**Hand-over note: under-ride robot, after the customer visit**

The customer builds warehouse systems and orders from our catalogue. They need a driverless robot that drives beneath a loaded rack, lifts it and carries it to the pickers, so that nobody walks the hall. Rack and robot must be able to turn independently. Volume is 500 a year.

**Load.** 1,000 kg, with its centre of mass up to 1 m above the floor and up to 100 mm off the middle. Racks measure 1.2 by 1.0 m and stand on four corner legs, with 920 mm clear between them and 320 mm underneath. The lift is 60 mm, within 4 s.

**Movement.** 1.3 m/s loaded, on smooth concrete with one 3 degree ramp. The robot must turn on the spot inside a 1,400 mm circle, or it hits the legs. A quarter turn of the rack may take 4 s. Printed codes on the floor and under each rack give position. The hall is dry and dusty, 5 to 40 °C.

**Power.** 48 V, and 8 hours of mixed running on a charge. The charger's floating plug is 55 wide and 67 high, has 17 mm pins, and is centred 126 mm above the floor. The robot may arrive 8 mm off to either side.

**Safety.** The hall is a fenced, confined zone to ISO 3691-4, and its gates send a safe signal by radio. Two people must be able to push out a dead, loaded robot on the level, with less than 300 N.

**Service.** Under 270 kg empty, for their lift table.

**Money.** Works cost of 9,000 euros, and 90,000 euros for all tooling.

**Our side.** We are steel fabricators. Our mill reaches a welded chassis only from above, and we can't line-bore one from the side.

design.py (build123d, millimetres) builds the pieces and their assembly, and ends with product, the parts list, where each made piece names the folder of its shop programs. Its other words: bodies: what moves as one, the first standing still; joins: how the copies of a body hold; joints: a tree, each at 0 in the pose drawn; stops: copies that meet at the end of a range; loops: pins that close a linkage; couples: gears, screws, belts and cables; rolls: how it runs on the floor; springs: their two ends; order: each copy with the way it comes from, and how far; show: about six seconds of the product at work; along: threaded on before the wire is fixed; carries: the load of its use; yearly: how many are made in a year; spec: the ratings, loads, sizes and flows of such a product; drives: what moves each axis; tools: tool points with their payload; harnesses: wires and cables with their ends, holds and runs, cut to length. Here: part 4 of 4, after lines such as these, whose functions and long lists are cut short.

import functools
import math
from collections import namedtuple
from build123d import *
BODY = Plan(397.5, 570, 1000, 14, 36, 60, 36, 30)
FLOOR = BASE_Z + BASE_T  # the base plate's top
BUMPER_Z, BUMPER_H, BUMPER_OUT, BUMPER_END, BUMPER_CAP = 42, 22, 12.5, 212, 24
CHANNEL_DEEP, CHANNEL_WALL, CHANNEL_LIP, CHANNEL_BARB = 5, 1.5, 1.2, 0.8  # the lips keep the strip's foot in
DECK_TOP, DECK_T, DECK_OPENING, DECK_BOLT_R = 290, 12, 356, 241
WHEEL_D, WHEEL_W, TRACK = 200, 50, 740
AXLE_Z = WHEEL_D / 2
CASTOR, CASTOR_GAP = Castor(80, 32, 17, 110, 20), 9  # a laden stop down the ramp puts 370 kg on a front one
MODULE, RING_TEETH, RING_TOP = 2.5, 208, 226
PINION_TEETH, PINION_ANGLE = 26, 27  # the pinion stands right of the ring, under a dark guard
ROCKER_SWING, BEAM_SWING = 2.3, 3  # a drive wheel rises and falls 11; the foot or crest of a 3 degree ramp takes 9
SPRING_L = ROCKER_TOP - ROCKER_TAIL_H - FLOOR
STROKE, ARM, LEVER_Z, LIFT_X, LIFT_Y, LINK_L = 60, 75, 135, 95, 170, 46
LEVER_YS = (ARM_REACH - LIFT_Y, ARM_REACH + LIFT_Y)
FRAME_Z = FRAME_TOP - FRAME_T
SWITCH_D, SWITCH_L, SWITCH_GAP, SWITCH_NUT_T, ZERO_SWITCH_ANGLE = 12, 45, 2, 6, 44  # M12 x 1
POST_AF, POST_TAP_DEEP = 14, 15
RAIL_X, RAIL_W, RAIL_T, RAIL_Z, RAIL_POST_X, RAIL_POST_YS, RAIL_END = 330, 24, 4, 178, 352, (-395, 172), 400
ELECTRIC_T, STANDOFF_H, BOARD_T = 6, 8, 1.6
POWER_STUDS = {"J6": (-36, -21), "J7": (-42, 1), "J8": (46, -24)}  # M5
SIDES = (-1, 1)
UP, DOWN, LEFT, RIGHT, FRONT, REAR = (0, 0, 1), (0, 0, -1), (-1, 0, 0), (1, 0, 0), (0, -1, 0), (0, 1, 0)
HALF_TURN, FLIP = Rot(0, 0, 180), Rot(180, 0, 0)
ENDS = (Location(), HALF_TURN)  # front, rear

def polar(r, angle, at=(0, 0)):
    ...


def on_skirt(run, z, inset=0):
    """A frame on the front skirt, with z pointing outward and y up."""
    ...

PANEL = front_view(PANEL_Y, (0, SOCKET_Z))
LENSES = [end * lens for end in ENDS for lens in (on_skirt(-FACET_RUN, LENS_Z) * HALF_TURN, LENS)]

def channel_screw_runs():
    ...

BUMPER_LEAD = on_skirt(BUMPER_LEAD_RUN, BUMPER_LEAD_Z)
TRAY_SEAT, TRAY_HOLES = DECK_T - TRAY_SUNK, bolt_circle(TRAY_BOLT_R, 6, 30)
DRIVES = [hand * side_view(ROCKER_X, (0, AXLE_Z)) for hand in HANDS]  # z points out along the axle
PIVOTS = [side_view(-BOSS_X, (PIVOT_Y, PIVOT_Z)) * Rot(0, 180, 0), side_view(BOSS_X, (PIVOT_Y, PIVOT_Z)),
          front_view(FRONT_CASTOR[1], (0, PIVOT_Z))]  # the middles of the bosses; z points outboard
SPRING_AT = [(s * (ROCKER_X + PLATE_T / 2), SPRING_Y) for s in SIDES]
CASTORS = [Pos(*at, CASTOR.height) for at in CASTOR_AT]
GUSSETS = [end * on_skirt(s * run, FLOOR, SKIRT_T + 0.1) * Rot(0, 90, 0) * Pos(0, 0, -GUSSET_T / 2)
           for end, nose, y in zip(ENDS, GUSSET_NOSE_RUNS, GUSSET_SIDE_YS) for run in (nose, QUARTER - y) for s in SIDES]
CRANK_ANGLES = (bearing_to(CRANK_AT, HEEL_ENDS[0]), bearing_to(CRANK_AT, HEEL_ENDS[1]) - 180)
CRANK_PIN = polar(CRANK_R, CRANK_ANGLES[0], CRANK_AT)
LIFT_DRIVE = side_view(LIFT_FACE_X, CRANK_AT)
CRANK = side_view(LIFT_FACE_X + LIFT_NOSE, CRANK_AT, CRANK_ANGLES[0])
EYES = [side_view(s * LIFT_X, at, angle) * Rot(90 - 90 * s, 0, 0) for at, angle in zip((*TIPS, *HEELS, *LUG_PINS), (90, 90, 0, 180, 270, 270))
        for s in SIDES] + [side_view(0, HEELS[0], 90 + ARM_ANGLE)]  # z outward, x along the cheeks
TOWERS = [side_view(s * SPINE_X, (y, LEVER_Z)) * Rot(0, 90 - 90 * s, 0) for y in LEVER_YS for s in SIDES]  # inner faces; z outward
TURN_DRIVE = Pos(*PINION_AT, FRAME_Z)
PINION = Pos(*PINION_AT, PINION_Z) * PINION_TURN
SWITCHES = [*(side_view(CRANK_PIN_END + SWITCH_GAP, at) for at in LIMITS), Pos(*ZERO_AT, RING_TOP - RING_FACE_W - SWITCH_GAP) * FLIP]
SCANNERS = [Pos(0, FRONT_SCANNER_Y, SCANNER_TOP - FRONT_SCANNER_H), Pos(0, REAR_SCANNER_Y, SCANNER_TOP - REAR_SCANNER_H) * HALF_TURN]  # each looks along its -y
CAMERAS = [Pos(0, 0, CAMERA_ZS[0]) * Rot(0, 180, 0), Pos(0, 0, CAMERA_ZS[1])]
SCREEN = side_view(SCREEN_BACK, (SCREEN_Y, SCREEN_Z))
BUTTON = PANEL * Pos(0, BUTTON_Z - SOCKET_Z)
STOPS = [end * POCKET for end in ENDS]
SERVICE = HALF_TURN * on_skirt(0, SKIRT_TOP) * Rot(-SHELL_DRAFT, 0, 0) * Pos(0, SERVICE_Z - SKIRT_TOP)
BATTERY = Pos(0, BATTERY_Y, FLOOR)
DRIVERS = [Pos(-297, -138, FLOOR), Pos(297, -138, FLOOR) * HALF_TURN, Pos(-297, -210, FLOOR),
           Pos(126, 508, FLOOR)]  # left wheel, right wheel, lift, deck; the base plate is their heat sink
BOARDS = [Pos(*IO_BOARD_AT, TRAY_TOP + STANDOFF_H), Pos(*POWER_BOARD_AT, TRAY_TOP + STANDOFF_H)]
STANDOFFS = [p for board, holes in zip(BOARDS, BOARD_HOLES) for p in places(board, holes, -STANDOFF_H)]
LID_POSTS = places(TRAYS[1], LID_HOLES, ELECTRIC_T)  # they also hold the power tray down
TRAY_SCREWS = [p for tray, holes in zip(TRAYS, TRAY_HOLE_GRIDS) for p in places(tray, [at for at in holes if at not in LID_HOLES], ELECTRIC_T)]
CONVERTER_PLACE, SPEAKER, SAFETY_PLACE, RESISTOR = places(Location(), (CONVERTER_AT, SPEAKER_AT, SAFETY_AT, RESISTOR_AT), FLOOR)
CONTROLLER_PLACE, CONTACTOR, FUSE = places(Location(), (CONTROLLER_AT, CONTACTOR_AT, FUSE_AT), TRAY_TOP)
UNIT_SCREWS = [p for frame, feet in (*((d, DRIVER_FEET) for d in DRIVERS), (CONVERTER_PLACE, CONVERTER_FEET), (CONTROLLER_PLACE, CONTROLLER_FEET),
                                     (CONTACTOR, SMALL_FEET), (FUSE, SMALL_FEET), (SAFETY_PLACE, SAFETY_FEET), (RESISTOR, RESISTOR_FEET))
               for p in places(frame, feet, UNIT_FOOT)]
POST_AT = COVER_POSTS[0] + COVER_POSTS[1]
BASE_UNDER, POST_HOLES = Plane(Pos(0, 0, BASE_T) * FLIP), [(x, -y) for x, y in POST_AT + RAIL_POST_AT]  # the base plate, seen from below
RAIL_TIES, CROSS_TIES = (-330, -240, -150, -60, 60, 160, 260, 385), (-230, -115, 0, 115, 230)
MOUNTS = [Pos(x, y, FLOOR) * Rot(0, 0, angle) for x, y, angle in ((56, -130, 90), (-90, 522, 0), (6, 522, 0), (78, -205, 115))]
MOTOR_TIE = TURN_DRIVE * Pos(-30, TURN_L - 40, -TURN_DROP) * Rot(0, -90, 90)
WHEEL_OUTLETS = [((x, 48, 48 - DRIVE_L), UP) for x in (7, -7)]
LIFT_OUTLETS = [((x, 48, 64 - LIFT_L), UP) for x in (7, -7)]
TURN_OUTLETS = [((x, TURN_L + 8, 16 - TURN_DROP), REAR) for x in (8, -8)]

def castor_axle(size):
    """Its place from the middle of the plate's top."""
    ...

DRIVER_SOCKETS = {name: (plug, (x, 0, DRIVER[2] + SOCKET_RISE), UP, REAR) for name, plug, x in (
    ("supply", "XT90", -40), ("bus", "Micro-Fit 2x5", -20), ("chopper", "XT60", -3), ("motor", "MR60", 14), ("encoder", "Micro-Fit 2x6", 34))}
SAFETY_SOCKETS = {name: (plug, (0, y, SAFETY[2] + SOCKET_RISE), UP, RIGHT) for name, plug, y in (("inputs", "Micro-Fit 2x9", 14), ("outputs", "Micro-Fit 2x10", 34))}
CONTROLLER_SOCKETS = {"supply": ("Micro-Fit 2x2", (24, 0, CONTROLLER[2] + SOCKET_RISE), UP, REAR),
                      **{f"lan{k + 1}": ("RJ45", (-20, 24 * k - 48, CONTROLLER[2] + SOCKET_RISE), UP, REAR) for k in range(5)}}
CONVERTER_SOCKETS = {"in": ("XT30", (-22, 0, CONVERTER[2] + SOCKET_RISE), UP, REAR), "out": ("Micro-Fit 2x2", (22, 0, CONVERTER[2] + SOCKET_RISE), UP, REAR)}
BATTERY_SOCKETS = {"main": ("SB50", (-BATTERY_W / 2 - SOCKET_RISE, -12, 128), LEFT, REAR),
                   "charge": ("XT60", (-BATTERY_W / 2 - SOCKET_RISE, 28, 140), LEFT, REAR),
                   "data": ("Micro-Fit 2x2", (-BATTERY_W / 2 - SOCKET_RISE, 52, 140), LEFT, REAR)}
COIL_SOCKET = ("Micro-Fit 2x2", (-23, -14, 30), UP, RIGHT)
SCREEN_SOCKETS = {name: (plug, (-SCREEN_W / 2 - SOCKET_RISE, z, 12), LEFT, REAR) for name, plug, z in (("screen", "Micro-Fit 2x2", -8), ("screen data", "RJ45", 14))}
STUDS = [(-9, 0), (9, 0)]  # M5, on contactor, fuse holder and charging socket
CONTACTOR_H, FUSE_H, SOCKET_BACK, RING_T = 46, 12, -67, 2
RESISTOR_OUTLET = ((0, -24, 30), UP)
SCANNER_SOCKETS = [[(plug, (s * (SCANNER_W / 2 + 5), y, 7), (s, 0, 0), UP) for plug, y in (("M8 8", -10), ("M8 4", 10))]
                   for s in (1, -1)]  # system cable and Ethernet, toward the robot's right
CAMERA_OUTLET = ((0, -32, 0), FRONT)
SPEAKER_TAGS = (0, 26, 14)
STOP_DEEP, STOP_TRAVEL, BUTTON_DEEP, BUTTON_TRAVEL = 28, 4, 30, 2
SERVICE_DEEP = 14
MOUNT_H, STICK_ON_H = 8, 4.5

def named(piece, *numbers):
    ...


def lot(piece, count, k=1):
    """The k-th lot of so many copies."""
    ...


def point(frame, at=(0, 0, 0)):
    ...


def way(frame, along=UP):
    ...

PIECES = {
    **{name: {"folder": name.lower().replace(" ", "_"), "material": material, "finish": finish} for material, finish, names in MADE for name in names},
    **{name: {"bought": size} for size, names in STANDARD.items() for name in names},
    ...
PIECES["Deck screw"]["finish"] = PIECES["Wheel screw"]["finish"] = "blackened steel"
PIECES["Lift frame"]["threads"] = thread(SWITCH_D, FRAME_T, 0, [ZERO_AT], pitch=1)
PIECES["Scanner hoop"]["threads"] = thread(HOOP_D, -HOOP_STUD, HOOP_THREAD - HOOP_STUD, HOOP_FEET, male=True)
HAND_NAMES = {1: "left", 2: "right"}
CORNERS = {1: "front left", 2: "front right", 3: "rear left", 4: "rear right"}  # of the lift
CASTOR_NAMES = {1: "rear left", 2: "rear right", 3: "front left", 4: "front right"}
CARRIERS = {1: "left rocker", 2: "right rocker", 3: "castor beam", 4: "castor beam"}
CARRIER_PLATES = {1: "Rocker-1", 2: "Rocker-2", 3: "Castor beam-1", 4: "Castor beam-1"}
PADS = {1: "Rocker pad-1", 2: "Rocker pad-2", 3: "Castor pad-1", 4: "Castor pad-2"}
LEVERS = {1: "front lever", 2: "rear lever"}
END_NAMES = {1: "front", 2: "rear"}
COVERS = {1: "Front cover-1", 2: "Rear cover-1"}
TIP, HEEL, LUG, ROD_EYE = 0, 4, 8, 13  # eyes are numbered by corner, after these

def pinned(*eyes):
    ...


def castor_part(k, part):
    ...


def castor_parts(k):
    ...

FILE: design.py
BODIES = {
    "chassis": ["Base plate-1"],
    **{f"{hand} rocker": [f"Rocker-{k}", f"Pivot boss-{k}", *lot("Pivot bush", 2, k), *castor_parts(k), f"Wheel drive-{k}", *lot("Wheel drive screw", 8, k)]
       for k, hand in HAND_NAMES.items()},
    **{f"{hand} wheel": [f"Wheel drive output-{k}", f"Wheel hub-{k}", f"Tyre-{k}", *lot("Wheel screw", 8, k)] for k, hand in HAND_NAMES.items()},
    "castor beam": ["Castor beam-1", "Pivot boss-3", *lot("Pivot bush", 2, 3), *castor_parts(3), *castor_parts(4)],
    **{f"{corner} fork": [castor_part(k, "fork")] for k, corner in CASTOR_NAMES.items()},
    **{f"{corner} castor": [castor_part(k, "wheels")] for k, corner in CASTOR_NAMES.items()},
    **{lever: [f"Lever shaft-{k}", *lot("Bell crank", 2, k), *lot("Lever outer ring", 2, k), *lot("Eye bush", 2, k), *lot("Eye bush", 2, k + 2)]
       for k, lever in LEVERS.items()},
    **{f"{corner} link": lot("Lift link", 2, k) + pinned(TIP + k, LUG + k) for k, corner in CORNERS.items()},
    **{f"{hand} tie": lot("Tie bar", 2, k) + pinned(HEEL + k, HEEL + k + 2) for k, hand in HAND_NAMES.items()},
    "crank": ["Crank-1", "Lift drive output-1", "Crank dowel-1", *lot("Crank screw", 5), "Spherical inner ring-1", "Crank circlip-1"],
    "rod": ["Connecting rod-1", "Spherical outer ring-1", f"Eye bush-{ROD_EYE}"],
    "lift frame": ["Lift frame-1", *lot("Frame lug", 4), *lot("Eye bush", 4, 3), *lot("Guide post", 2), *lot("Guide post screw", 8),
                   "Slewing inner ring-1", *lot("Ring dowel", 2), *lot("Ring washer", 8), *lot("Ring screw", 8),
                   "Turn drive-1", *lot("Turn drive screw", 4), "Proximity switch-3", "Switch nut-5", "Stick-on mount-1",
                   "Pinion guard-1", *lot("Guard standoff", 3), *lot("Guard screw", 3)],
    "pinion": ["Pinion-1", "Turn drive output-1", "Pinion key-1", "Pinion washer-1", "Pinion screw-1"],
    "deck": ["Deck-1", "Drum-1", "Slewing gear ring-1", *lot("Ring dowel", 2, 2), *lot("Drum screw", 12), *lot("Deck screw", 6),
             "Camera tray-1", "Tray glass-1", *lot("Camera tray screw", len(TRAY_HOLES))],
    **{f"{end} stop": [f"Stop head-{k}"] for k, end in END_NAMES.items()},
    "power button": ["Button cap-1"],
}
BODIES["front lever"] += lot("Drive arm", 2) + pinned(ROD_EYE)

ROCKER_BEDS = lot("Inner bed", 2) + lot("Outer bed", 2)
# Screws into metal are locked with medium threadlocker; those that bear on ABS have a nylon patch instead.
JOINS = [
    # MAG fillet welds. The bead of a rocker's pad runs along its top, round its rear end and forward underneath, where it ends 10 short of the horn.
    *([rib, "Base plate-1", "weld"] for rib in [*lot("Spine", 2), *lot("Bulkhead", 2), *ROCKER_BEDS, *lot("Beam bed", 2), "Front rib-1", "Motor mount-1", *lot("Skirt", 2)]),
    *([rib, spine, "weld"] for rib in (*lot("Bulkhead", 2), "Front rib-1") for spine in lot("Spine", 2)),
    ["Motor mount-1", "Front rib-1", "weld"], *([rib, wall, "weld"] for rib in (*ROCKER_BEDS, "Skirt-2") for wall in lot("Bulkhead", 2)),
    *([gusset, wall, "weld"] for k in END_NAMES for gusset in lot("Skirt gusset", 4, k) for wall in ("Base plate-1", f"Skirt-{k}")),
    *([f"Pivot boss-{k}", CARRIER_PLATES[k], "weld"] for k in (1, 2, 3)),
    *([PADS[k], plate, "weld"] for k, plate in CARRIER_PLATES.items()),
    *([arm, f"Lever shaft-{k}", "weld"] for k in LEVERS for arm in lot("Bell crank", 2, k)),
    *([arm, "Lever shaft-1", "weld"] for arm in lot("Drive arm", 2)),
    *([lug, "Lift frame-1", "weld"] for lug in lot("Frame lug", 4)),
    # Bushes and dowels are sold oversize for their bores, and drawn at their nominal size
    *([bush, f"Pivot boss-{k}", "press"] for k in (1, 2, 3) for bush in lot("Pivot bush", 2, k)),
    *([ring, f"Lever shaft-{k}", "press"] for k in LEVERS for ring in lot("Lever outer ring", 2, k)),
    *([f"Guide bush-{k}", f"Guide column-{k}", "press"] for k in HAND_NAMES),
    *([f"Eye bush-{eye + k}", f"{piece}-{k}", "press"] for k in CORNERS for eye, piece in ((TIP, "Bell crank"), (HEEL, "Bell crank"), (LUG, "Frame lug"))),
    [f"Eye bush-{ROD_EYE}", "Connecting rod-1", "press"], ["Spherical outer ring-1", "Connecting rod-1", "press"],
    ["Crank dowel-1", "Crank-1", "press"],
    *([dowel, holder, "press"] for k, holder in ((1, "Lift frame-1"), (2, "Slewing gear ring-1")) for dowel in lot("Ring dowel", 2, k)),
    *([f"{kind} circlip-{k}", f"{kind} pin-{k}", "snap"] for kind, count in (("Link", len(EYES)), ("Pivot", len(PIVOTS))) for k in range(1, count + 1)),
    ["Crank circlip-1", "Crank-1", "snap"],
    *([f"Tyre-{k}", f"Wheel hub-{k}", "overmould"] for k in HAND_NAMES),
    *([f"{rubber}-{k}", f"{seat}-{k}", "snap"] for k in END_NAMES for rubber, seat in (("Bumper strip", "Bumper channel"), ("Grommet", "Skirt"))),
    *([f"Stop pocket-{k}", half, "glue"] for k, half in COVERS.items()), ["Stick-on mount-1", "Turn drive-1", "glue"],
    ["Battery pad-1", "Battery strap-1", "glue"], ["Tray glass-1", "Camera tray-1", "glue"],
    *([lens, f"Skirt-{k}", "glue"] for k in END_NAMES for lens in lot("Corner lens", 2, k)),
]


def hinge(name, on, at, axis=RIGHT, **more):
    return {"name": name, "type": "hinge", "on": on, "moves": name, "at": list(at), "axis": list(axis), **more}


ROCKING, TILTING = ({"range": [-swing, swing], "holds_by": "load"} for swing in (ROCKER_SWING, BEAM_SWING))  # the floor sets them
JOINTS = [
    *(hinge(CARRIERS[k], "chassis", point(PIVOTS[k - 1]), **ROCKING) for k in HAND_NAMES),
    *(hinge(f"{hand} wheel", CARRIERS[k], (SIDES[k - 1] * TRACK / 2, 0, AXLE_Z)) for k, hand in HAND_NAMES.items()),
    hinge("crank", "chassis", point(CRANK)),
    {"name": "lift", "type": "slide", "on": "chassis", "moves": "lift frame", "at": [0, 0, FRAME_Z], "axis": UP, "range": [0, STROKE]},
    hinge("deck", "lift frame", (0, 0, RING_TOP), UP),
    hinge("pinion", "lift frame", point(PINION), UP),
    hinge("rod", "crank", (0, *CRANK_PIN)),  # a spherical bearing, which also takes up a skew
    *(hinge(lever, "chassis", (0, LEVER_YS[k - 1], LEVER_Z)) for k, lever in LEVERS.items()),
    *(hinge(f"{corner} link", LEVERS[(k + 1) // 2], point(EYES[TIP + k - 1])) for k, corner in CORNERS.items()),
    *(hinge(f"{hand} tie", "front lever", point(EYES[HEEL + k - 1])) for k, hand in HAND_NAMES.items()),
    hinge("castor beam", "chassis", point(PIVOTS[2]), REAR, **TILTING),
    *(hinge(f"{corner} fork", CARRIERS[k], point(CASTORS[k - 1]), UP) for k, corner in CASTOR_NAMES.items()),
    *(hinge(f"{corner} castor", f"{corner} fork", point(CASTORS[k - 1], (0, *castor_axle(CASTOR)))) for k, corner in CASTOR_NAMES.items()),
    *({"name": name, "type": "slide", "on": "chassis", "moves": name, "at": point(frame), "axis": way(frame, DOWN), "range": [0, travel]}
      for name, frame, travel in (("front stop", STOPS[0], STOP_TRAVEL), ("rear stop", STOPS[1], STOP_TRAVEL), ("power button", BUTTON, BUTTON_TRAVEL))),
]
LOOPS = [
    {"between": ["rod", "front lever"], "at": point(EYES[ROD_EYE - 1]), "axis": RIGHT},
    *({"between": [f"{corner} link", "lift frame"], "at": point(EYES[LUG + k - 1]), "axis": RIGHT} for k, corner in CORNERS.items()),
    *({"between": [f"{hand} tie", "rear lever"], "at": point(EYES[HEEL + k + 1]), "axis": RIGHT} for k, hand in HAND_NAMES.items()),
]

# ---------------------------------------------------------------- order of assembly

OUT_ABOVE = (0, 0, 220)


def put(what, source=UP, travel=60, *further):
    """A step; further moves lead on outward where the first doesn't reach the open."""
    way_in = {"path": [[travel * v for v in source], *further]} if further else {"from": list(source), "travel": travel}
    return {"put": [what] if isinstance(what, str) else what, **way_in}


def group(name, first, *steps):
    return {"group": name, "steps": [{"put": [first] if isinstance(first, str) else first}, *steps]}


def pivot_steps(k):
    """A pivot is built up on the bench, seats and all."""
    outboard, inboard = way(PIVOTS[k - 1]), way(PIVOTS[k - 1], DOWN)
    return [*(put(f"{piece}-{n}", side, 25) for piece in ("Pivot bush", "Pivot seat") for n, side in ((2 * k - 1, inboard), (2 * k, outboard))),
            put(f"Pivot keeper screw-{k}", inboard, 10), put(f"Pivot pin-{k}", inboard, 94), put(f"Pivot circlip-{k}", outboard, 8)]


def seat_steps(k):
    return [put(f"@{CARRIERS[k]}", UP, 220), put(lot("Seat screw", 4, k), UP, 40)]


def castor_steps(k):
    """The two screws over the wheels go in from behind; the castor is swivelled aside for the key."""
    screws = lot("Castor screw", 4, k)
    return [put([castor_part(k, part) for part in ("plate", "fork", "wheels")], DOWN), put(screws[::2], DOWN, 20), put(screws[1::2], DOWN, 16.5, (0, 60, 0))]


def pin_steps(*eyes, via=(), clip_via=None):
    return [step for n in eyes for step in (put(f"Link pin-{n}", way(EYES[n - 1], DOWN), 56, *via),
                                            put(f"Link circlip-{n}", way(EYES[n - 1]), 8, *(clip_via or via)))]


def keeper_step(*eyes):
    return put(named("Link keeper screw", *eyes), way(EYES[eyes[0] - 1], DOWN), 10)


def rocker_steps(k):
    out, inward, hand = way(DRIVES[k - 1]), way(DRIVES[k - 1], DOWN), HAND_NAMES[k]
    return [group(f"{hand} wheel", f"Wheel hub-{k}", put(f"Tyre-{k}", out)),
            group(f"{hand} rocker", f"Rocker-{k}", put(f"Pivot boss-{k}", out), put(PADS[k], inward), *pivot_steps(k), *castor_steps(k),
                  put([f"Wheel drive-{k}", f"Wheel drive output-{k}"], inward, 80), put(lot("Wheel drive screw", 8, k), inward, 200),
                  put(f"@{hand} wheel", out), put(lot("Wheel screw", 8, k), out, 30)),
            *seat_steps(k)]


def lever_steps(k, *welded):
    corners = (2 * k - 1, 2 * k)
    return [*welded, *(put(f"Bell crank-{n}", side) for n, side in zip(corners, (LEFT, RIGHT))),
            *(put([f"Lever outer ring-{n}", f"Lever inner ring-{n}", *named("Eye bush", TIP + n, HEEL + n)], side, 25)
              for n, side in zip(corners, (LEFT, RIGHT))),
            put(lot("Lift link", 4, k)), *(keeper_step(TIP + n, LUG + n) for n in corners), *pin_steps(*corners)]


def short_shaft_steps(*corners):
    return [put(what, way(TOWERS[k - 1]), travel) for k in corners
            for what, travel in ((f"Shaft shim-{k}", 10), (f"Short shaft-{k}", 45), (lot("Short shaft screw", 4, k), 25))]


def end_steps(k):
    out = way(ENDS[k - 1], FRONT)
    screws = zip(lot("Channel screw", len(channel_screw_runs()), k), channel_screw_runs())
    return [put(f"Grommet-{k}", way(ENDS[k - 1] * BUMPER_LEAD), 10), put(f"Bumper channel-{k}", out, 400),
            *(put(name, way(ENDS[k - 1] * on_skirt(run, 0)), 10) for name, run in screws),
            put(f"Bumper strip-{k}", out, 400)]


def light_steps(k):
    behind = way(LENSES[k - 1], DOWN)
    return [group(f"light {k}", f"Corner lens-{k}", put(f"Light board-{k}", behind, 20), put(lot("Light screw", 2, k), behind, 10)), put(f"@light {k}", UP, 30)]


def cover_steps(k, *more):
    out, behind, name = way(STOPS[k - 1]), way(STOPS[k - 1], DOWN), f"{END_NAMES[k]} cover"
    return [group(f"{END_NAMES[k]} hoop", f"Scanner hoop-{k}", put(lot("Hoop nut", 2, 2 * k - 1), DOWN, 15), put(lot("Hoop washer", 2, 2 * k - 1), DOWN, 15)),
            group(name, COVERS[k], put(f"Stop pocket-{k}", behind, 40), put(f"Stop plate-{k}", out, 40),
                  put([f"Stop body-{k}", f"Stop head-{k}"], out), put(f"Stop nut-{k}", behind, 30),
                  put(f"@{END_NAMES[k]} hoop", UP, 15), put(lot("Hoop washer", 2, 2 * k), DOWN, 10), put(lot("Hoop nut", 2, 2 * k), DOWN, 10), *more),
            put(f"@{name}", UP, 200), put(lot("Cover washer", 4, k), UP, 10), put(lot("Cover screw", 4, k), UP, 20)]


# The chassis is built up on trestles. The guide columns are screwed down from below once the frame's posts stand in them.
ORDER = [
    {"put": ["Base plate-1"]}, put(lot("Spine", 2)), put("Front rib-1"), put("Motor mount-1"), put(lot("Bulkhead", 2), UP, 160),
    put([*lot("Outer bed", 2), "Beam bed-1"], UP, 90), put([*lot("Inner bed", 2), "Beam bed-2"], UP, 90),
    put("Skirt-1"), put("Skirt-2"), put(lot("Skirt gusset", len(GUSSETS))),
    put(lot("Tie mount", len(MOUNTS)), UP, 200), put(lot("Tie mount screw", len(MOUNTS)), UP, 200),
    put(lot("Spring pilot", 2)), put(lot("Pilot screw", 2), UP, 15), put(lot("Rocker spring", 2)),
    *rocker_steps(1), *rocker_steps(2),  # each goes in wheel down, so that its spring is all but free until the seat screws draw it home
    group("castor beam", "Castor beam-1", put("Pivot boss-3", FRONT), put(lot("Castor pad", 2), DOWN, 20), *pivot_steps(3), *castor_steps(3), *castor_steps(4)),
    *seat_steps(3),

    group("rear lever", "Lever shaft-2", *lever_steps(2)), put("@rear lever", FRONT, 6, OUT_ABOVE), *short_shaft_steps(3, 4),
    *(step for k, hand in HAND_NAMES.items() for step in (  # the tie bars pass under the front bulkhead
        group(f"{hand} tie", f"Tie bar-{k + 1}", keeper_step(HEEL + k, HEEL + k + 2)), put(f"@{hand} tie", FRONT, 160, OUT_ABOVE))),
    put(named("Tie bar", 1, 4), FRONT, 160, OUT_ABOVE), *pin_steps(HEEL + 3, HEEL + 4, via=[(0, 60, 0), OUT_ABOVE]),
    group("rod", "Connecting rod-1", put(["Spherical outer ring-1", "Spherical inner ring-1"], RIGHT, 25), put(f"Eye bush-{ROD_EYE}", RIGHT, 20)),
    group("front lever", "Lever shaft-1", *lever_steps(1, put("Drive arm-1", LEFT, 130), put("Drive arm-2", RIGHT, 130)),
          put("@rod", DOWN), keeper_step(ROD_EYE), *pin_steps(ROD_EYE)),
    put("@front lever", UP, 200), *short_shaft_steps(1, 2), *pin_steps(HEEL + 1, HEEL + 2, via=[(0, 30, 0), OUT_ABOVE]),
    group("crank", "Crank-1", put("Crank dowel-1", LEFT, 20)),  # the crank stands with its pin's end on the anvil, in line with the dowel
    group("lift drive", ["Lift drive-1", "Lift drive output-1"], put("@crank", RIGHT), put(lot("Crank screw", 5), RIGHT)),
    put("@lift drive", LEFT, 76, OUT_ABOVE), put(lot("Lift drive screw", 6), RIGHT, 110, OUT_ABOVE), put("Crank circlip-1", RIGHT, 8, OUT_ABOVE),

    *(step for k, hand in HAND_NAMES.items() for step in (group(f"{hand} guide", f"Guide column-{k}", put(f"Guide bush-{k}")), put(f"@{hand} guide", UP, 160))),
    put("Switch bracket-1", UP, 160), put(lot("Switch bracket screw", 4), UP, 15), put(lot("Switch nut", 2), UP),
    put(lot("Proximity switch", 2), RIGHT, 30), put(lot("Switch nut", 2, 2), RIGHT, 25),

    group("cameras", "Camera bracket-1", put(lot("Camera", 2), FRONT, 90), put(lot("Camera screw", 4), REAR, 15)), put("@cameras", UP, 200),
    group("socket panel", "Socket panel-1", put(["Power button-1", "Button cap-1"], FRONT), put("Button nut-1", REAR, 30)),
    group("front bracket", "Front bracket-1", put(["Front scanner-1", "Front scanner head-1"]), put(lot("Scanner screw", 4), DOWN, 10),
          put("Charging socket-1", REAR), put(lot("Socket screw", 2), REAR, 12), put("@socket panel", FRONT), put(lot("Panel screw", 4), REAR, 12)),
    put("@front bracket", UP, 200), put(lot("Front bracket screw", 4), UP, 15),
    group("rear bracket", "Rear bracket-1", put(["Rear scanner-1", "Rear scanner head-1"]), put(lot("Scanner screw", 4, 2), DOWN, 10)),
    put("@rear bracket", UP, 200),
    group("screen", "Screen bracket-1", put(["Screen-1", "Screen glass-1"], RIGHT), put(lot("Screen screw", 4), LEFT, 15)), put("@screen", UP, 200),
    put(lot("Bracket screw", 8), UP, 15),
    put("Control tray-1", UP, 200), put("Power tray-1", UP, 10, (-6, 0, 0), OUT_ABOVE), put(lot("Tray screw", len(TRAY_SCREWS)), UP, 15),
    put(lot("Lid standoff", len(LID_POSTS)), UP, 15), put(lot("Standoff", len(STANDOFFS)), UP, 15),
    put([*lot("Servo driver", 4), "Converter-1", "Controller-1", "Contactor-1", "Main fuse-1", "Speaker-1", "Safety controller-1", "Braking resistor-1"], UP, 200),
    put(lot("Unit screw", len(UNIT_SCREWS)), UP, 12), put(lot("Speaker screw", 4), UP, 12), put(lot("Antenna", 2), UP, 12),
    put(["IO board-1", "Power board-1"], UP, 200), put(lot("Board screw", len(STANDOFFS)), UP, 10),
    *(step for k in CORNERS for step in light_steps(k)), *end_steps(1), *end_steps(2),
    put(lot("Cover post", 8), UP, 20), put(lot("Rail post", 4), UP, 20), put(lot("Post screw", len(POST_HOLES)), DOWN, 22),
    put("Battery-1", UP, 240), group("strap", "Battery strap-1", put("Battery pad-1", DOWN, 10)), put("@strap", UP, 240), put(lot("Strap screw", 4), UP, 15),
    put(lot("Side rail", 2)), put("Cross rail-1"), put(lot("Rail screw", 4), UP, 20),
    put("Power lid-1", UP, 10, (30, 0, 0), OUT_ABOVE), put(lot("Lid screw", len(LID_POSTS)), UP, 12),

    group("lift frame", "Lift frame-1", put(lot("Frame lug", 4), DOWN, 20), put(lot("Eye bush", 4, 3), RIGHT, 20), put(lot("Ring dowel", 2), UP, 20),
          put(lot("Guide post", 2), DOWN, 20), put(lot("Guide post screw", 8), DOWN, 25),
          put(["Turn drive-1", "Turn drive output-1"], DOWN), put(lot("Turn drive screw", 4), UP, 25),
          put("Proximity switch-3", DOWN, 30), put("Switch nut-5", DOWN, 30), put("Stick-on mount-1", LEFT, 20)),
    put("@lift frame", UP, 200), put(lot("Column washer", 8), DOWN, 10), put(lot("Column screw", 8), DOWN, 30),
    *pin_steps(LUG + 1, LUG + 2, via=[(0, 0, 13), (0, 45, 0), OUT_ABOVE], clip_via=[(0, -46, 0), OUT_ABOVE]),
    *pin_steps(LUG + 3, LUG + 4, via=[(0, -62, 0), OUT_ABOVE], clip_via=[(0, -140, 0), OUT_ABOVE]),
    put(["Slewing inner ring-1", "Slewing gear ring-1"]), put(lot("Ring washer", 8), UP, 10), put(lot("Ring screw", 8)),
    put("Pinion key-1", way(PINION, RIGHT), 8), put("Pinion-1"), put("Pinion washer-1", UP, 10), put("Pinion screw-1", UP, 20),
    put(lot("Guard standoff", 3), UP, 50), put("Pinion guard-1"), put(lot("Guard screw", 3), UP, 10),
    *cover_steps(1), *cover_steps(2, put("Service socket-1", way(SERVICE), 20), put("Service nut-1", way(SERVICE, DOWN), 20)),
    put(lot("Ring dowel", 2, 2), UP, 20), put("Drum-1"), put(lot("Drum screw", 12)),
    group("deck", "Deck-1", put("Camera tray-1", DOWN), put("Tray glass-1", DOWN), put(lot("Camera tray screw", len(TRAY_HOLES)), DOWN, 15)),
    put("@deck"), put(lot("Deck screw", 6), UP, 70),
]


# ---------------------------------------------------------------- wiring
# Rails
#   PACK, BAT  48 V, 41 A with both wheels at their rating (80 A for seconds): battery, then the 50 A main fuse; 16 mm2.
#              The lift runs only while the wheels stand.
#   DRIVE      48 V: BAT through the contactor; on the power board 25 A fuses lead to the left wheel, right wheel and lift
#              drivers (DRIVE1 to DRIVE3, 6 mm2) and 15 A to the deck driver (DRIVE4, 4 mm2).
#              Before the contactor closes, a relay on the power board fills the drivers' 4 mF through 10 ohm and a fuse: 5.5 A at first, 92% in 0.3 s
#              against their idle 0.4 A. Its coil hangs on a dry contact, PRECHARGE, which then opens again: the open contactor leaves DRIVE dead.
#              From 56.5 V the lift driver's chopper puts the braking resistor across it: 28 A, for the 1.4 kJ of a stop that the battery won't take.
#   AUX        48 V, 3 A: BAT through a 5 A fuse to the converter
#   +24V       24 V, 5 A from the converter; fused on the IO board as +24C (controller and cameras, 2 A), +24D (drivers' logic, 2 A),
#              +24S (scanners, screen, switches, lights, 2 A) and +24F (safety controller, and through it brakes and contactor, 3 A)
#   CHARGE     54.8 V, 20 A: charging socket to the battery's fused charge port, which its BMS keeps dead until it finds a charger's voltage;
#              the charger starts when the socket's pilot bridge tells it that its plug is home
#   RELEASE    24 V from a hand-held pack on the service socket: it lifts both wheel brakes, so that a dead robot can be pushed
# Each motor hangs on its servo driver by a power lead (U, V, W) and a screened cable for encoder, thermistor and brake.
# Both channels of the crank's two dead-centre switches go to the safety controller. Those of the deck's zero switch go to the deck driver's
# reference input; the drivers report the deck's angle and each wheel's speed and direction to the safety controller by CANopen Safety.
# Controller, safety controller, IO board, drivers and battery talk over CAN; scanners, cameras and screen reach the controller over Ethernet.
# Scanners of this size find obstacles and have no safety rating: people are kept from the robots by a fenced zone (ISO 3691-4, confined zone).
# Its gates send a safe heartbeat by radio and CAN. Without it the safety controller stops all four drives, and lets the wheels only be jogged
# at 0.1 m/s, from which the robot stops within the bumper's travel.
# Stop circuit: the IO board only carries its lines to and from the safety controller.
#   In   both contacts of each stop button (pulse-tested), each bumper with its 8.2 kohm end resistor, both outputs of each scanner, both
#        channels of LOWERED and RAISED, and the contactor's mirror contact.
#   FIELD1 and FIELD2, four lines to each scanner, pick its own field set: standing or going away; creeping, half and full speed toward it (1.8 m at
#        1.5 m/s); turning on the spot. Each of these five is as wide as the body (LOWERED, deck square), the rack (RAISED) or the circle that
#        the deck and its load sweep (any other state). The sixteenth, LOWERED at 0.1 m/s only, leaves out a rack's legs and the charger.
#   Out  RAMP drops at once, and the drivers brake. At standstill, or after 1.6 s at the latest, force-guided relays drop STO1, STO2,
#        BRAKES (the only supply of the four spring brakes), COIL and PRECHARGE. After a stop button or a bumper they stay off until the lit button is pressed.
# The same button wakes the battery's BMS; held for 3 s, it opens the battery's own contactor, and all rails are dead.

BUS, LIGHT, RELEASE = "+24D GND CANH CANL STO1 STO2 RAMP BRAKES", "+24S BLUE RED", "RELEASE RELEASE_0V"
EDGES, CLEARS, FIELDS = ({k: " ".join(f"{name}{k}_{line}" for line in lines) for k in END_NAMES} for name, lines in (("EDGE", "AB"), ("CLEAR", "AB"), ("FIELD", "ABCD")))
SCANNER_NETS = {k: f"+24S GND {CLEARS[k]} {FIELDS[k]}" for k in END_NAMES}
PRECHARGE, JOINED = "PRECHARGE PRECHARGE_RETURN", {"PRECHARGE_RETURN": "PRECHARGE_RETURN>GND"}  # it ends on the power board's minus
IO_PLUGS = {  # what hangs on each plug of the IO board, with its nets in the order of the pins
    "J1": {"converter out": "+24V +24V GND GND"},
    "J2": {"controller": "+24C GND CANH CANL"},
    "J3": {"stop 1": "TEST_A STOP_A1 TEST_B STOP_B1", "scanner 1": SCANNER_NETS[1], "light 1": LIGHT, "light 2": LIGHT,
           "button": "WAKE WAKE_RETURN +24S RESTART +24S LAMP"},
    "J4": {"battery data": "CANH CANL WAKE WAKE_RETURN", "coil": "COIL GND +24S MIRROR", "bumper 2": EDGES[2], "light 4": LIGHT, "Power J9": PRECHARGE},
    "J5": {"stop 2": "STOP_A1 STOP_A2 STOP_B1 STOP_B2", "scanner 2": SCANNER_NETS[2], "screen": "+24S GND", "light 3": LIGHT, "service": RELEASE},
    **{f"J{5 + k}": {f"bus {k}": f"{BUS} {RELEASE}" if k in HAND_NAMES else BUS} for k in (1, 2, 3, 4)},
    "J10": {"bumper 1": EDGES[1]},
    "J11": {"speaker": "SPEAKER_A SPEAKER_B"},
    "J12": {"safety inputs": f"TEST_A STOP_A2 TEST_B STOP_B2 {EDGES[1]} {EDGES[2]} {CLEARS[1]} {CLEARS[2]} LOWERED_A LOWERED_B RAISED_A RAISED_B RESTART MIRROR"},
    "J13": {"safety outputs": f"+24F GND CANH CANL STO1 STO2 RAMP BRAKES COIL {PRECHARGE} {FIELDS[1]} {FIELDS[2]}"},
    "J14": {"switch 1": "+24S LOWERED_B GND LOWERED_A", "switch 2": "+24S RAISED_B GND RAISED_A"},
}
SCREENED, ROUND_PLUGS = ("controller", "battery", "bus"), ("scanner", "switch")  # an M8 plug takes AWG24 at most
COLOURS = {"+24": "red", "GND": "black", "CANH": "white", "CANL": "green", "BLUE": "blue", "RED": "orange", "WAKE": "violet",
           **dict.fromkeys(("STO", "TEST", "CLEAR"), "yellow"), "RAMP": "pink", "BRAKES": "brown"}
MOTOR_AMPS, AUX_AMPS = {1: 19, 2: 19, 3: 19, 4: 11}, 3
MAIN_AMPS = MOTOR_AMPS[1] + MOTOR_AMPS[2] + AUX_AMPS
FEEDS, PHASES = {19: "6 mm2", 11: "4 mm2"}, {19: "AWG12", 11: "2.5 mm2"}  # by the motor's amps
ENCODER_CORES = {"5V": "red", "0V": "black", "DATA": "white", "/DATA": "green", "PTC_A": "grey", "PTC_B": "pink", "BRAKE": "brown", "BRAKE_0V": "blue"}


def plug_end(copy, frame, socket, **more):
    by, at, out, row = socket
    return {"on": copy, "by": by, "at": point(frame, at), "out": way(frame, out), "row": way(frame, row), **more}


def lead_end(copy, frame, outlet):
    return {"on": copy, "by": "lead", "at": point(frame, outlet[0]), "out": way(frame, outlet[1])}


def ring_end(copy, frame, at, out):
    return {"on": copy, "by": "ring M5", "at": point(frame, at), "out": out, "row": way(frame)}


def board_ends(board, *refs):
    return {f"{board} {ref}": {"board": f"{board} board-1", "ref": ref, "keyed": "by its label and its length"} for ref in refs}


def stud_end(ref, out):
    return {"board": "Power board-1", "ref": ref, "by": "ring M5", "at": point(BOARDS[1], (*POWER_STUDS[ref], BOARD_T + 2.5)), "out": out, "row": UP}


def driver_ends(socket, *numbers):
    return {f"{socket} {k}": plug_end(f"Servo driver-{k}", DRIVERS[k - 1], DRIVER_SOCKETS[socket], keyed="by its label") for k in numbers}


def lan_ends(*numbers):
    return {f"lan {k}": plug_end("Controller-1", CONTROLLER_PLACE, CONTROLLER_SOCKETS[f"lan{k}"], keyed="any port will do") for k in numbers}


def corner_ends(k, *lights):
    """The stop button and the scanner of one end of the robot, and some of the lights."""
    scanner = f"{END_NAMES[k].capitalize()} scanner-1"
    return {f"stop {k}": plug_end(f"Stop body-{k}", STOPS[k - 1], ("Micro-Fit 2x2", (0, 0, -STOP_DEEP), DOWN, RIGHT)),
            f"scanner {k}": plug_end(scanner, SCANNERS[k - 1], SCANNER_SOCKETS[k - 1][0]),
            f"scanner {k} data": plug_end(scanner, SCANNERS[k - 1], SCANNER_SOCKETS[k - 1][1]),
            **{f"light {n}": {"board": f"Light board-{n}", "ref": "J1"} for n in lights}}


def io_cores(ref):
    """(device, net, pin on the board, pin on the device, colour, amps) for each pin of a plug."""
    pins = [(device, net, n) for device, nets in IO_PLUGS[ref].items() for n, net in enumerate(nets.split(), 1)]
    return [(device, net, str(pin), str(n), next((c for start, c in COLOURS.items() if net.startswith(start)), "grey"),
             {"J1": 2.5, "J2": 1.2, "J13": 2.2}.get(ref, 1 if device == "service" else 0.6) if net.startswith(("+24", "GND", "BRAKES", "RELEASE")) else 0.2)
            for pin, (device, net, n) in enumerate(pins, 1)]


def io_wires(*refs, size="AWG22"):
    return [[JOINED.get(net, net), f"IO {ref}.{pin}", f"{device}.{n}", f"{'AWG24' if device.startswith(ROUND_PLUGS) else size} {colour}", amps]
            for ref in refs for device, net, pin, n, colour, amps in io_cores(ref) if not device.startswith(SCREENED)]


def io_cables(*refs):
    cables = [(ref, device, [core[1:] for core in io_cores(ref) if core[0] == device])
              for ref in refs for device in IO_PLUGS[ref] if device.startswith(SCREENED)]
    return [{"kind": f"{len(cores)}x0.25 screened cable", "from": f"IO {ref}", "to": device, "cores": cores} for ref, device, cores in cables]


def supply_wires(k):
    return [[net, f"Power J{k}.{pin}", f"supply {k}.{pin}", f"{FEEDS[MOTOR_AMPS[k]]} {colour} silicone", MOTOR_AMPS[k]]
            for pin, net, colour in ((1, "GND", "black"), (2, f"DRIVE{k}", "red"))]


def phase_wires(k):
    return [[f"{phase}{k}", f"motor {k}.{pin}", f"power.{pin}", f"{PHASES[MOTOR_AMPS[k]]} {colour} silicone", MOTOR_AMPS[k]]
            for pin, (phase, colour) in enumerate(zip("UVW", ("red", "white", "black")), 1)]


def encoder_cable(k):
    return {"kind": "8x0.14 screened robot cable", "from": f"encoder {k}", "to": "signal",
            "cores": [[f"M{k}_{net}", str(pin), str(pin), colour, 0.5 if "BRAKE" in net else 0.1]
                      for pin, (net, colour) in enumerate(ENCODER_CORES.items(), 1)]}


def ethernet(k, to):
    return {"kind": "Cat6 slim patch cable", "d": 4, "from": f"lan {k}", "to": to}


def heavy_wire(net, start, end, pin=1):
    return [net, f"{start}.{pin}", f"{end}.1", f"16 mm2 {COLOURS.get(net, 'red')} silicone", MAIN_AMPS]


def rail_ties(k, ys, rise, inboard=0):
    return {f"{HAND_NAMES[k]} {y}": {"tie": f"Side rail-{k}", "at": [SIDES[k - 1] * (RAIL_X - inboard), y, RAIL_Z + RAIL_T + rise], "along": REAR} for y in ys}


def floor_ties(*numbers):
    return {f"floor {k}": {"tie": f"Tie mount-{k}", "at": point(MOUNTS[k - 1], (0, 0, MOUNT_H + 4)), "along": way(MOUNTS[k - 1], RIGHT)} for k in numbers}


def switch_end(k):
    return plug_end(f"Proximity switch-{k}", SWITCHES[k - 1], ("M8 4", (0, 0, SWITCH_L), UP, RIGHT), keyed="by its label")


def braided(*via):
    return {"via": list(via), "cover": "braid"}


def lead(name, ends, route, **contents):
    """A harness of one run."""
    first, last = ends
    return {"name": name, "after": "Rail screw-1", "ends": ends, "runs": [[first, *route, last]], **contents}


def link(name, net, end, ref, out, length):
    """A short heavy wire to a stud of the power board."""
    return lead(name, {"unit": end, "board": stud_end(ref, out)}, [length], wires=[heavy_wire(net, "unit", "board")])


def safety_lead(ref, socket, route):
    ends = {**board_ends("IO", ref), f"safety {socket}": plug_end("Safety controller-1", SAFETY_PLACE, SAFETY_SOCKETS[socket])}
    return lead(f"Safety {socket}", ends, route, wires=io_wires(ref))


def motor_leads(k, name, copy, frame, outlets, power_route, signal_route):
    return [lead(f"{name} power", {"power": lead_end(copy, frame, outlets[0]), **driver_ends("motor", k)}, power_route, wires=phase_wires(k)),
            lead(f"{name} encoder", {"signal": lead_end(copy, frame, outlets[1]), **driver_ends("encoder", k)}, signal_route, cables=[encoder_cable(k)])]


BUMPER_OUTLET, BUMPER_PLUG = ((0, 0, CHANNEL_WALL), DOWN), {"by": "JST SM 2", "at": [-384, 192, 120], "row": REAR}
MAIN_HARNESS = {
    "name": "Main", "after": "Rail screw-1",
    "ends": {**board_ends("IO", "J1", "J3", "J4", "J6", "J8", "J14"), **board_ends("Power", "J1", "J2", "J3", "J4", "J5", "J9"),
             **driver_ends("supply", 1, 2, 3, 4), **driver_ends("bus", 1, 3), **corner_ends(1, 1, 2, 4), **lan_ends(1),
             **{f"converter {name}": plug_end("Converter-1", CONVERTER_PLACE, socket) for name, socket in CONVERTER_SOCKETS.items()},
             **{f"battery {name}": plug_end("Battery-1", BATTERY, BATTERY_SOCKETS[name]) for name in ("charge", "data")},
             **{f"charge {k}": ring_end("Charging socket-1", PANEL, (0, STUDS[k - 1][0], SOCKET_BACK), LEFT) for k in (1, 2)},
             **{f"switch {k}": switch_end(k) for k in (1, 2)},
             "button": plug_end("Power button-1", BUTTON, ("Micro-Fit 2x3", (0, 0, -BUTTON_DEEP), DOWN, RIGHT)),
             "coil": plug_end("Contactor-1", CONTACTOR, COIL_SOCKET),
             "bumper 2": {**BUMPER_PLUG, "out": UP, "mates": "Rear bumper.plug"}},
    "holds": {**rail_ties(1, RAIL_TIES[:-2], 11, 4), **rail_ties(1, RAIL_TIES[-2:], 7), **rail_ties(2, RAIL_TIES[:2], 5), **floor_ties(2, 3),
              "post": {"tie": "Cover post-5", "at": [*polar(POST_AF / 2 + 4.5, 90, POST_AT[4]), 110], "along": UP},
              **{f"cross {x}": {"tie": "Cross rail-1", "at": [x, RAIL_POST_YS[0], RAIL_Z + 2 * RAIL_T + 11.5], "along": RIGHT} for x in CROSS_TIES},
              "io fan": {"at": [298, -345, 163], "along": [-0.35, -0.58, 0.74]}, "power fan": {"at": [-262, 208, 138], "along": [-0.75, 0, 0.66]},
              "charge fork": {"at": [-64, -497, 130], "along": RIGHT}},
    "runs": [
        braided("io fan", 100, "cross 230", 116, "cross 115", 116, "cross 0", 116, "cross -115", 116, "cross -230", 140,
                "left -330", 91, "left -240", 91, "left -150", 91, "left -60", 121, [-320, 0, 194], "left 60", 101, "left 160", 101, "left 260", 126, "left 385"),
        ["IO J1", 100, "io fan"], ["IO J3", 100, "io fan"], ["IO J4", 100, "io fan"], ["IO J6", 103, "io fan"], ["IO J8", 105, "io fan"], ["IO J14", 105, "io fan"],
        ["Power J1", 110, "power fan"], ["Power J2", 95, "power fan"], ["Power J3", 81, "power fan"], ["Power J9", 160, [-172, 219, 108], [-225, 214, 120], "power fan"],
        braided("power fan", 120, [-308, 200, 180], "left 160"),
        ["Power J4", 180, [-262, 226, 110], [-308, 226, 170], "left 260"], ["Power J5", 175, [-288, 190, 125], [-318, 190, 165], "left 160"],
        {"via": ["left 385", 251, [-330, 410, 194], [-312, 466, 194], [-225, 520, 165], "post"], "dressed": True},
        ["post", 150, [-180, 524, 58], "floor 2", 97, "floor 3", 150, [41, 520, 90], [66, 512, 122], "supply 4"],
        ["left -60", 170, [-355, -115, 178], [-345, -138, 130], "supply 1"],
        ["left -150", 155, [-355, -195, 178], [-345, -210, 130], "supply 3"],
        ["cross 230", 136, [295, -378, 194], "right -330", 91, "right -240", 180, [354, -180, 176], [345, -142, 130], "supply 2"],
        ["left -240", 190, [-306, -175, 180], [-312, -142, 135], "bus 1"],
        ["left -330", 215, [-312, -270, 196], [-306, -225, 165], "bus 3"],
        ["left -330", 150, [-305, -368, 170], "converter in"],
        braided("cross -115", 240, [-190, -434, 188], [-250, -416, 135], "converter out"),
        braided("cross -115", 225, [-70, -425, 196], [-105, -475, 185], [-105, -497, 145], "charge fork"),
        ["charge fork", 58, "charge 1"], ["charge fork", 56, "charge 2"],
        braided("cross -230", 220, [-275, -425, 185], [-260, -440, 140], [-300, -415, 108], "stop 1"),
        braided("cross -230", 235, [-280, -430, 185], [-285, -455, 100], [-300, -460, 68], "light 1"),
        braided("cross 230", 225, [280, -425, 185], [295, -455, 110], "light 2"),
        braided("cross 115", 215, [62, -425, 190], [54, -500, 183], [28, -521, 181], "button"),
        braided("cross 230", 200, [170, -430, 200], [115, -474, 202], "scanner 1"), ["cross 230", 190, [165, -420, 202], [115, -455, 203], "scanner 1 data"],
        ["lan 1", 215, [215, -335, 178], [272, -368, 196], "cross 230"],
        braided("switch 1", 225, [120, -305, 130], [140, -360, 165], [180, -375, 192], "cross 230"),
        braided("switch 2", 180, [118, -348, 152], [135, -370, 176], [180, -380, 197], "cross 230"),
        ["battery charge", 240, [-295, 380, 186], "left 260"], ["battery data", 275, [-300, 400, 194], "left 260"],
        braided("coil", 240, [-215, 242, 118], [-245, 238, 138], [-280, 236, 165], [-312, 215, 197], "left 160"),
        ["bumper 2", 155, [-378, 196, 175], [-345, 212, 194], "left 260"],
        braided("left 385", 185, [-326, 440, 172], [-316, 464, 100], "light 4")],
    "wires": [*(wire for k in MOTOR_AMPS for wire in supply_wires(k)), *io_wires("J3", "J4", "J14"), *io_wires("J1", size="AWG20"),
              ["GND", "Power J5.1", "converter in.1", "AWG18 black", AUX_AMPS], ["AUX", "Power J5.2", "converter in.2", "AWG18 red", AUX_AMPS],
              ["CHARGE_0V", "battery charge.1", "charge 1.1", "AWG12 black silicone", 20],
              ["CHARGE", "battery charge.2", "charge 2.1", "AWG12 red silicone", 20]],
    "cables": [*io_cables("J4", "J6", "J8"), ethernet(1, "scanner 1 data")],
}
REAR_HARNESS = {
    "name": "Rear", "after": "Rail screw-1",
    "ends": {**board_ends("IO", "J5", "J9"), **driver_ends("bus", 4), **corner_ends(2, 3), **lan_ends(4, 5),
             **{name: plug_end("Screen-1", SCREEN, socket) for name, socket in SCREEN_SOCKETS.items()},
             "service": plug_end("Service socket-1", SERVICE, ("JST XH 2", (0, 0, -SERVICE_DEEP), DOWN, RIGHT))},
    "holds": {**rail_ties(2, RAIL_TIES[2:], 7), "fork": {"at": [150, 526, 189], "along": RIGHT},
              "post": {"tie": "Cover post-6", "at": [*polar(POST_AF / 2 + 7.5, 90, POST_AT[5]), 171], "along": [-0.78, 0, 0.62]}},
    "runs": [
        braided("right -150", 91, "right -60", 121, "right 60", 101, "right 160", 101, "right 260", 126, "right 385", 235, [312, 470, 178], [252, 520, 152], "post", 56, "fork"),
        ["IO J5", 185, [305, -212, 170], "right -150"], ["IO J9", 195, [305, -222, 172], "right -150"],
        ["lan 4", 255, [215, -256, 168], [295, -225, 190], "right -150"], ["lan 5", 245, [215, -236, 172], [295, -212, 194], "right -150"],
        ["screen", 170, [372, 155, 155], [345, 115, 194], "right 60"], ["screen data", 150, [370, 145, 176], [342, 105, 197], "right 60"],
        braided("right 385", 145, [334, 424, 184], [338, 436, 155], [324, 424, 120], "stop 2"),
        braided("right 385", 190, [330, 445, 172], [316, 464, 100], "light 3"),
        braided("fork", 90, "scanner 2"), ["fork", 95, "scanner 2 data"], ["fork", 140, [110, 514, 165], "bus 4"],
        ["fork", 195, [100, 534, 168], [30, 520, 155], "service"]],
    "wires": io_wires("J5"),
    "cables": [*io_cables("J9"), ethernet(4, "screen data"), ethernet(5, "scanner 2 data")],
}
TURN_HARNESS = {  # its free length takes the lift's stroke
    "name": "Turn drive", "after": "Guard screw-1",
    "ends": {"power": lead_end("Turn drive-1", TURN_DRIVE, TURN_OUTLETS[0]), "signal": lead_end("Turn drive-1", TURN_DRIVE, TURN_OUTLETS[1]),
             "zero": switch_end(3), **driver_ends("motor", 4), **driver_ends("encoder", 4)},
    "holds": {"post": {"tie": "Cover post-6", "at": [*polar(POST_AF / 2 + 8, 225, POST_AT[5]), 165], "along": [-0.5, 0.5, -0.7]},
              "motor": {"tie": "Stick-on mount-1", "at": point(MOTOR_TIE, (0, 0, STICK_ON_H + 1.6)), "along": REAR}},
    "runs": [braided("power", 240, [250, 425, 185], "post", 105, [156, 516, 128], "motor 4"),
             ["signal", 235, [238, 425, 185], "post", 95, "encoder 4"],
             braided("zero", 150, [180, 180, 92], [215, 225, 110], "motor", 270, [222, 420, 175], "post")],
    "wires": [*phase_wires(4), *([net, f"encoder 4.{8 + pin}", f"zero.{pin}", f"AWG24 {colour} flex", 0.1]
                                 for pin, (net, colour) in enumerate((("HOME_24V", "brown"), ("HOME_B", "white"), ("HOME_0V", "blue"), ("HOME_A", "black")), 1))],
    "cables": [encoder_cable(4)],
}
CAMERA_HARNESS = {
    "name": "Cameras", "after": "Board screw-1",
    "ends": {**lan_ends(2, 3), **{f"camera {k}": lead_end(f"Camera-{k}", CAMERAS[k - 1], CAMERA_OUTLET) for k in (1, 2)}},
    "holds": floor_ties(1, 4),
    "runs": [["camera 1", 165, [22, -50, 104], [48, -48, 88], [58, -76, 54], "floor 1"], ["camera 2", 215, [30, -60, 165], [56, -66, 100], "floor 1", 80, "floor 4"],
             ["floor 4", 245, [102, -255, 85], [130, -278, 148], [165, -298, 152], "lan 2"],
             ["floor 4", 235, [102, -248, 85], [132, -262, 145], [168, -276, 150], "lan 3"]],
    "cables": [ethernet(2, "camera 1"), ethernet(3, "camera 2")],
}
BATTERY_HARNESS = {
    "name": "Battery", "after": "Rail screw-1",
    "ends": {"battery": plug_end("Battery-1", BATTERY, BATTERY_SOCKETS["main"]), "board": stud_end("J6", LEFT),
             "fuse": ring_end("Main fuse-1", FUSE, (*STUDS[1], FUSE_H), [-0.6, 0.8, 0])},
    "holds": {"fork": {"at": [-262, 330, 150], "along": [-0.1, -0.95, -0.3]},
              "standoff": {"tie": "Lid standoff-2", "at": point(LID_POSTS[1], (-8.5, 0, 80)), "along": [0, -0.75, -0.66]},
              "plus tie": {"tie": "Lid standoff-2", "at": point(LID_POSTS[1], (7.5, 4, 64)), "along": DOWN}},  # it keeps the unfused lead off the bulkhead's edge
    "runs": [["battery", 72, "fork"], ["fork", 82, "plus tie", 66, "fuse"],
             ["fork", 73, "standoff"], {"via": ["standoff", 142, [-289, 250, 106], [-292, 185, 100], [-292, 185, 56], "board"], "dressed": True}],
    "wires": [heavy_wire("PACK", "battery", "fuse"), heavy_wire("GND", "battery", "board", 2)],
}
HARNESSES = [
    CAMERA_HARNESS, BATTERY_HARNESS,
    link("Fuse link", "BAT", ring_end("Main fuse-1", FUSE, (*STUDS[0], FUSE_H), [-0.1, -1, 0]), "J7", [0.1, 1, 0], 24),
    lead("Contactor feed", {"fuse": ring_end("Main fuse-1", FUSE, (*STUDS[0], FUSE_H + RING_T), LEFT),
                            "contactor": ring_end("Contactor-1", CONTACTOR, (*STUDS[0], CONTACTOR_H), LEFT)},
         [150, [-291, 252, 80], [-268, 253, 101]], wires=[heavy_wire("BAT", "fuse", "contactor")]),
    link("Contactor return", "DRIVE", ring_end("Contactor-1", CONTACTOR, (*STUDS[1], CONTACTOR_H), FRONT), "J8", REAR, 83),
    lead("Braking resistor", {**driver_ends("chopper", 3), "resistor": lead_end("Braking resistor-1", RESISTOR, RESISTOR_OUTLET)},
         [210, [-285, -182, 125], [-205, -190, 120]],
         wires=[[net, f"chopper 3.{pin}", f"resistor.{pin}", "AWG12 white silicone", 7] for pin, net in enumerate(("CHOPPER", "CHOPPER_48V"), 1)]),
    *motor_leads(1, "Left wheel", "Wheel drive-1", DRIVES[0], WHEEL_OUTLETS,
                 [215, [-250, -35, 142], [-280, -110, 138]], [245, [-255, -25, 158], [-263, -110, 148]]),
    *motor_leads(2, "Right wheel", "Wheel drive-2", DRIVES[1], WHEEL_OUTLETS,
                 [240, [262, -25, 150], [283, -110, 142]], [215, [245, -35, 150], [263, -110, 140]]),
    *motor_leads(3, "Lift", "Lift drive-1", LIFT_DRIVE, LIFT_OUTLETS,
                 [180, [-262, -270, 186], [-278, -222, 155]], [210, [-245, -275, 186], [-258, -222, 155]]),
    TURN_HARNESS, MAIN_HARNESS, REAR_HARNESS,
    lead("Controller", {**board_ends("IO", "J2"), "controller": plug_end("Controller-1", CONTROLLER_PLACE, CONTROLLER_SOCKETS["supply"])},
         [150, [255, -280, 138]], cables=io_cables("J2")),
    safety_lead("J12", "inputs", [125, [340, -308, 128]]), safety_lead("J13", "outputs", [115, [340, -290, 122]]),
    lead("Right wheel bus", {**board_ends("IO", "J7"), **driver_ends("bus", 2)}, [172, [316, -182, 138]], cables=io_cables("J7")),
    lead("Front bumper", {**board_ends("IO", "J10"), "bumper 1": lead_end("Bumper strip-1", BUMPER_LEAD, BUMPER_OUTLET)},
         [120, [345, -230, 90], [370, -204, 55]], wires=io_wires("J10")),
    lead("Rear bumper", {"plug": {**BUMPER_PLUG, "out": DOWN, "mates": "Main.bumper 2", "fitted_in_place": True},
                         "strip": lead_end("Bumper strip-2", HALF_TURN * BUMPER_LEAD, BUMPER_OUTLET)}, [71, [-387, 198, 56]],
         wires=[[net, f"plug.{pin}", f"strip.{pin}", "AWG22 grey", 0.1] for pin, net in enumerate(IO_PLUGS["J4"]["bumper 2"].split(), 1)]),
    lead("Speaker", {**board_ends("IO", "J11"), "speaker": {**lead_end("Speaker-1", SPEAKER, (SPEAKER_TAGS, REAR)), "by": "solder", "row": RIGHT, "pitch": 8}},
         [90, [274, -362, 88]], wires=io_wires("J11")),
]
product = {
    "name": "Under-ride warehouse robot, 1,000 kg",
    "yearly": 500,
    "pieces": PIECES,
    "bodies": BODIES,
    "joins": JOINS,
    "joints": JOINTS,
    "loops": LOOPS,
    "couples": [{"follows": "pinion", "drive": "deck", "ratio": -RING_TEETH / PINION_TEETH, "between": ["Pinion-1", "Slewing gear ring-1"]}],
    "springs": [{"copy": f"Rocker spring-{k}", "from": ["chassis", [*at, FLOOR]], "to": [CARRIERS[k], [*at, FLOOR + SPRING_L]]} for k, at in enumerate(SPRING_AT, 1)],
    "stops": [*({"joint": CARRIERS[k], "at": ROCKER_SWING, "between": [CARRIER_PLATES[k], "Bulkhead-1"]} for k in HAND_NAMES),
              *({"joint": CARRIERS[k], "at": -ROCKER_SWING, "between": [PADS[k], f"Inner bed-{k}"]} for k in HAND_NAMES),
              *({"joint": "castor beam", "at": s * BEAM_SWING, "between": ["Castor beam-1", "Base plate-1"]} for s in SIDES)],
    # 750 W at 3,000 rpm is 2.39 Nm, 400 W is 1.27 Nm; the drivers' current limits set the peaks, and the deck's rated torque.
    # With a load the controller keeps to 0.5 m/s2, and a protective stop to 1 m/s2. The full load asks 340 Nm of the crank at mid-stroke.
    "drives": [*({"joint": f"{hand} wheel", "by": [f"Wheel drive-{k}", f"Wheel drive output-{k}"], "rated": 45, "peak": 90, "speed": 860, "brake": True}
                 for k, hand in HAND_NAMES.items()),
               {"joint": "crank", "by": ["Lift drive-1", "Lift drive output-1"], "rated": 500, "peak": 620, "speed": 72, "brake": True},
               {"joint": "deck", "by": ["Turn drive-1", "Turn drive output-1"], "rated": 200, "peak": 400, "speed": 45, "brake": True}],
    "tools": [{"on": "Deck-1", "at": [0, 0, DECK_TOP], "payload_kg": 1000}],
    "carries": [{"on": ["Deck-1"], "newtons": 9810}],
    "rolls": {"along": FRONT, "wheels": [*([f"{hand} wheel", f"Tyre-{k}"] for k, hand in HAND_NAMES.items()),
                                         *([f"{corner} castor", castor_part(k, "wheels")] for k, corner in CASTOR_NAMES.items())]},
    "harnesses": HARNESSES,
    "order": ORDER,
    "show": [{"light": True, "seconds": 0.3}, {"move": {"roll": 500}, "seconds": 1.2}, {"move": {"crank": CRANK_ANGLES[1] - CRANK_ANGLES[0]}, "seconds": 1.5},
             {"move": {"deck": 90}, "seconds": 2}, {"move": {"roll": 1000}, "seconds": 1.2}, {"move": {"crank": 0}, "seconds": 1.5}],
    "spec": {"size": [2 * (BODY.half_w + BUMPER_OUT), 2 * (BODY.half_l + BUMPER_OUT), DECK_TOP],
             "grams": 210000,
             "work": [{"drive": "crank", "by": "motor", "out": "lift", "travel": STROKE, "newtons": 9810, "rated": 500000}],
             "volts": 48, "run_hours": 8},
}
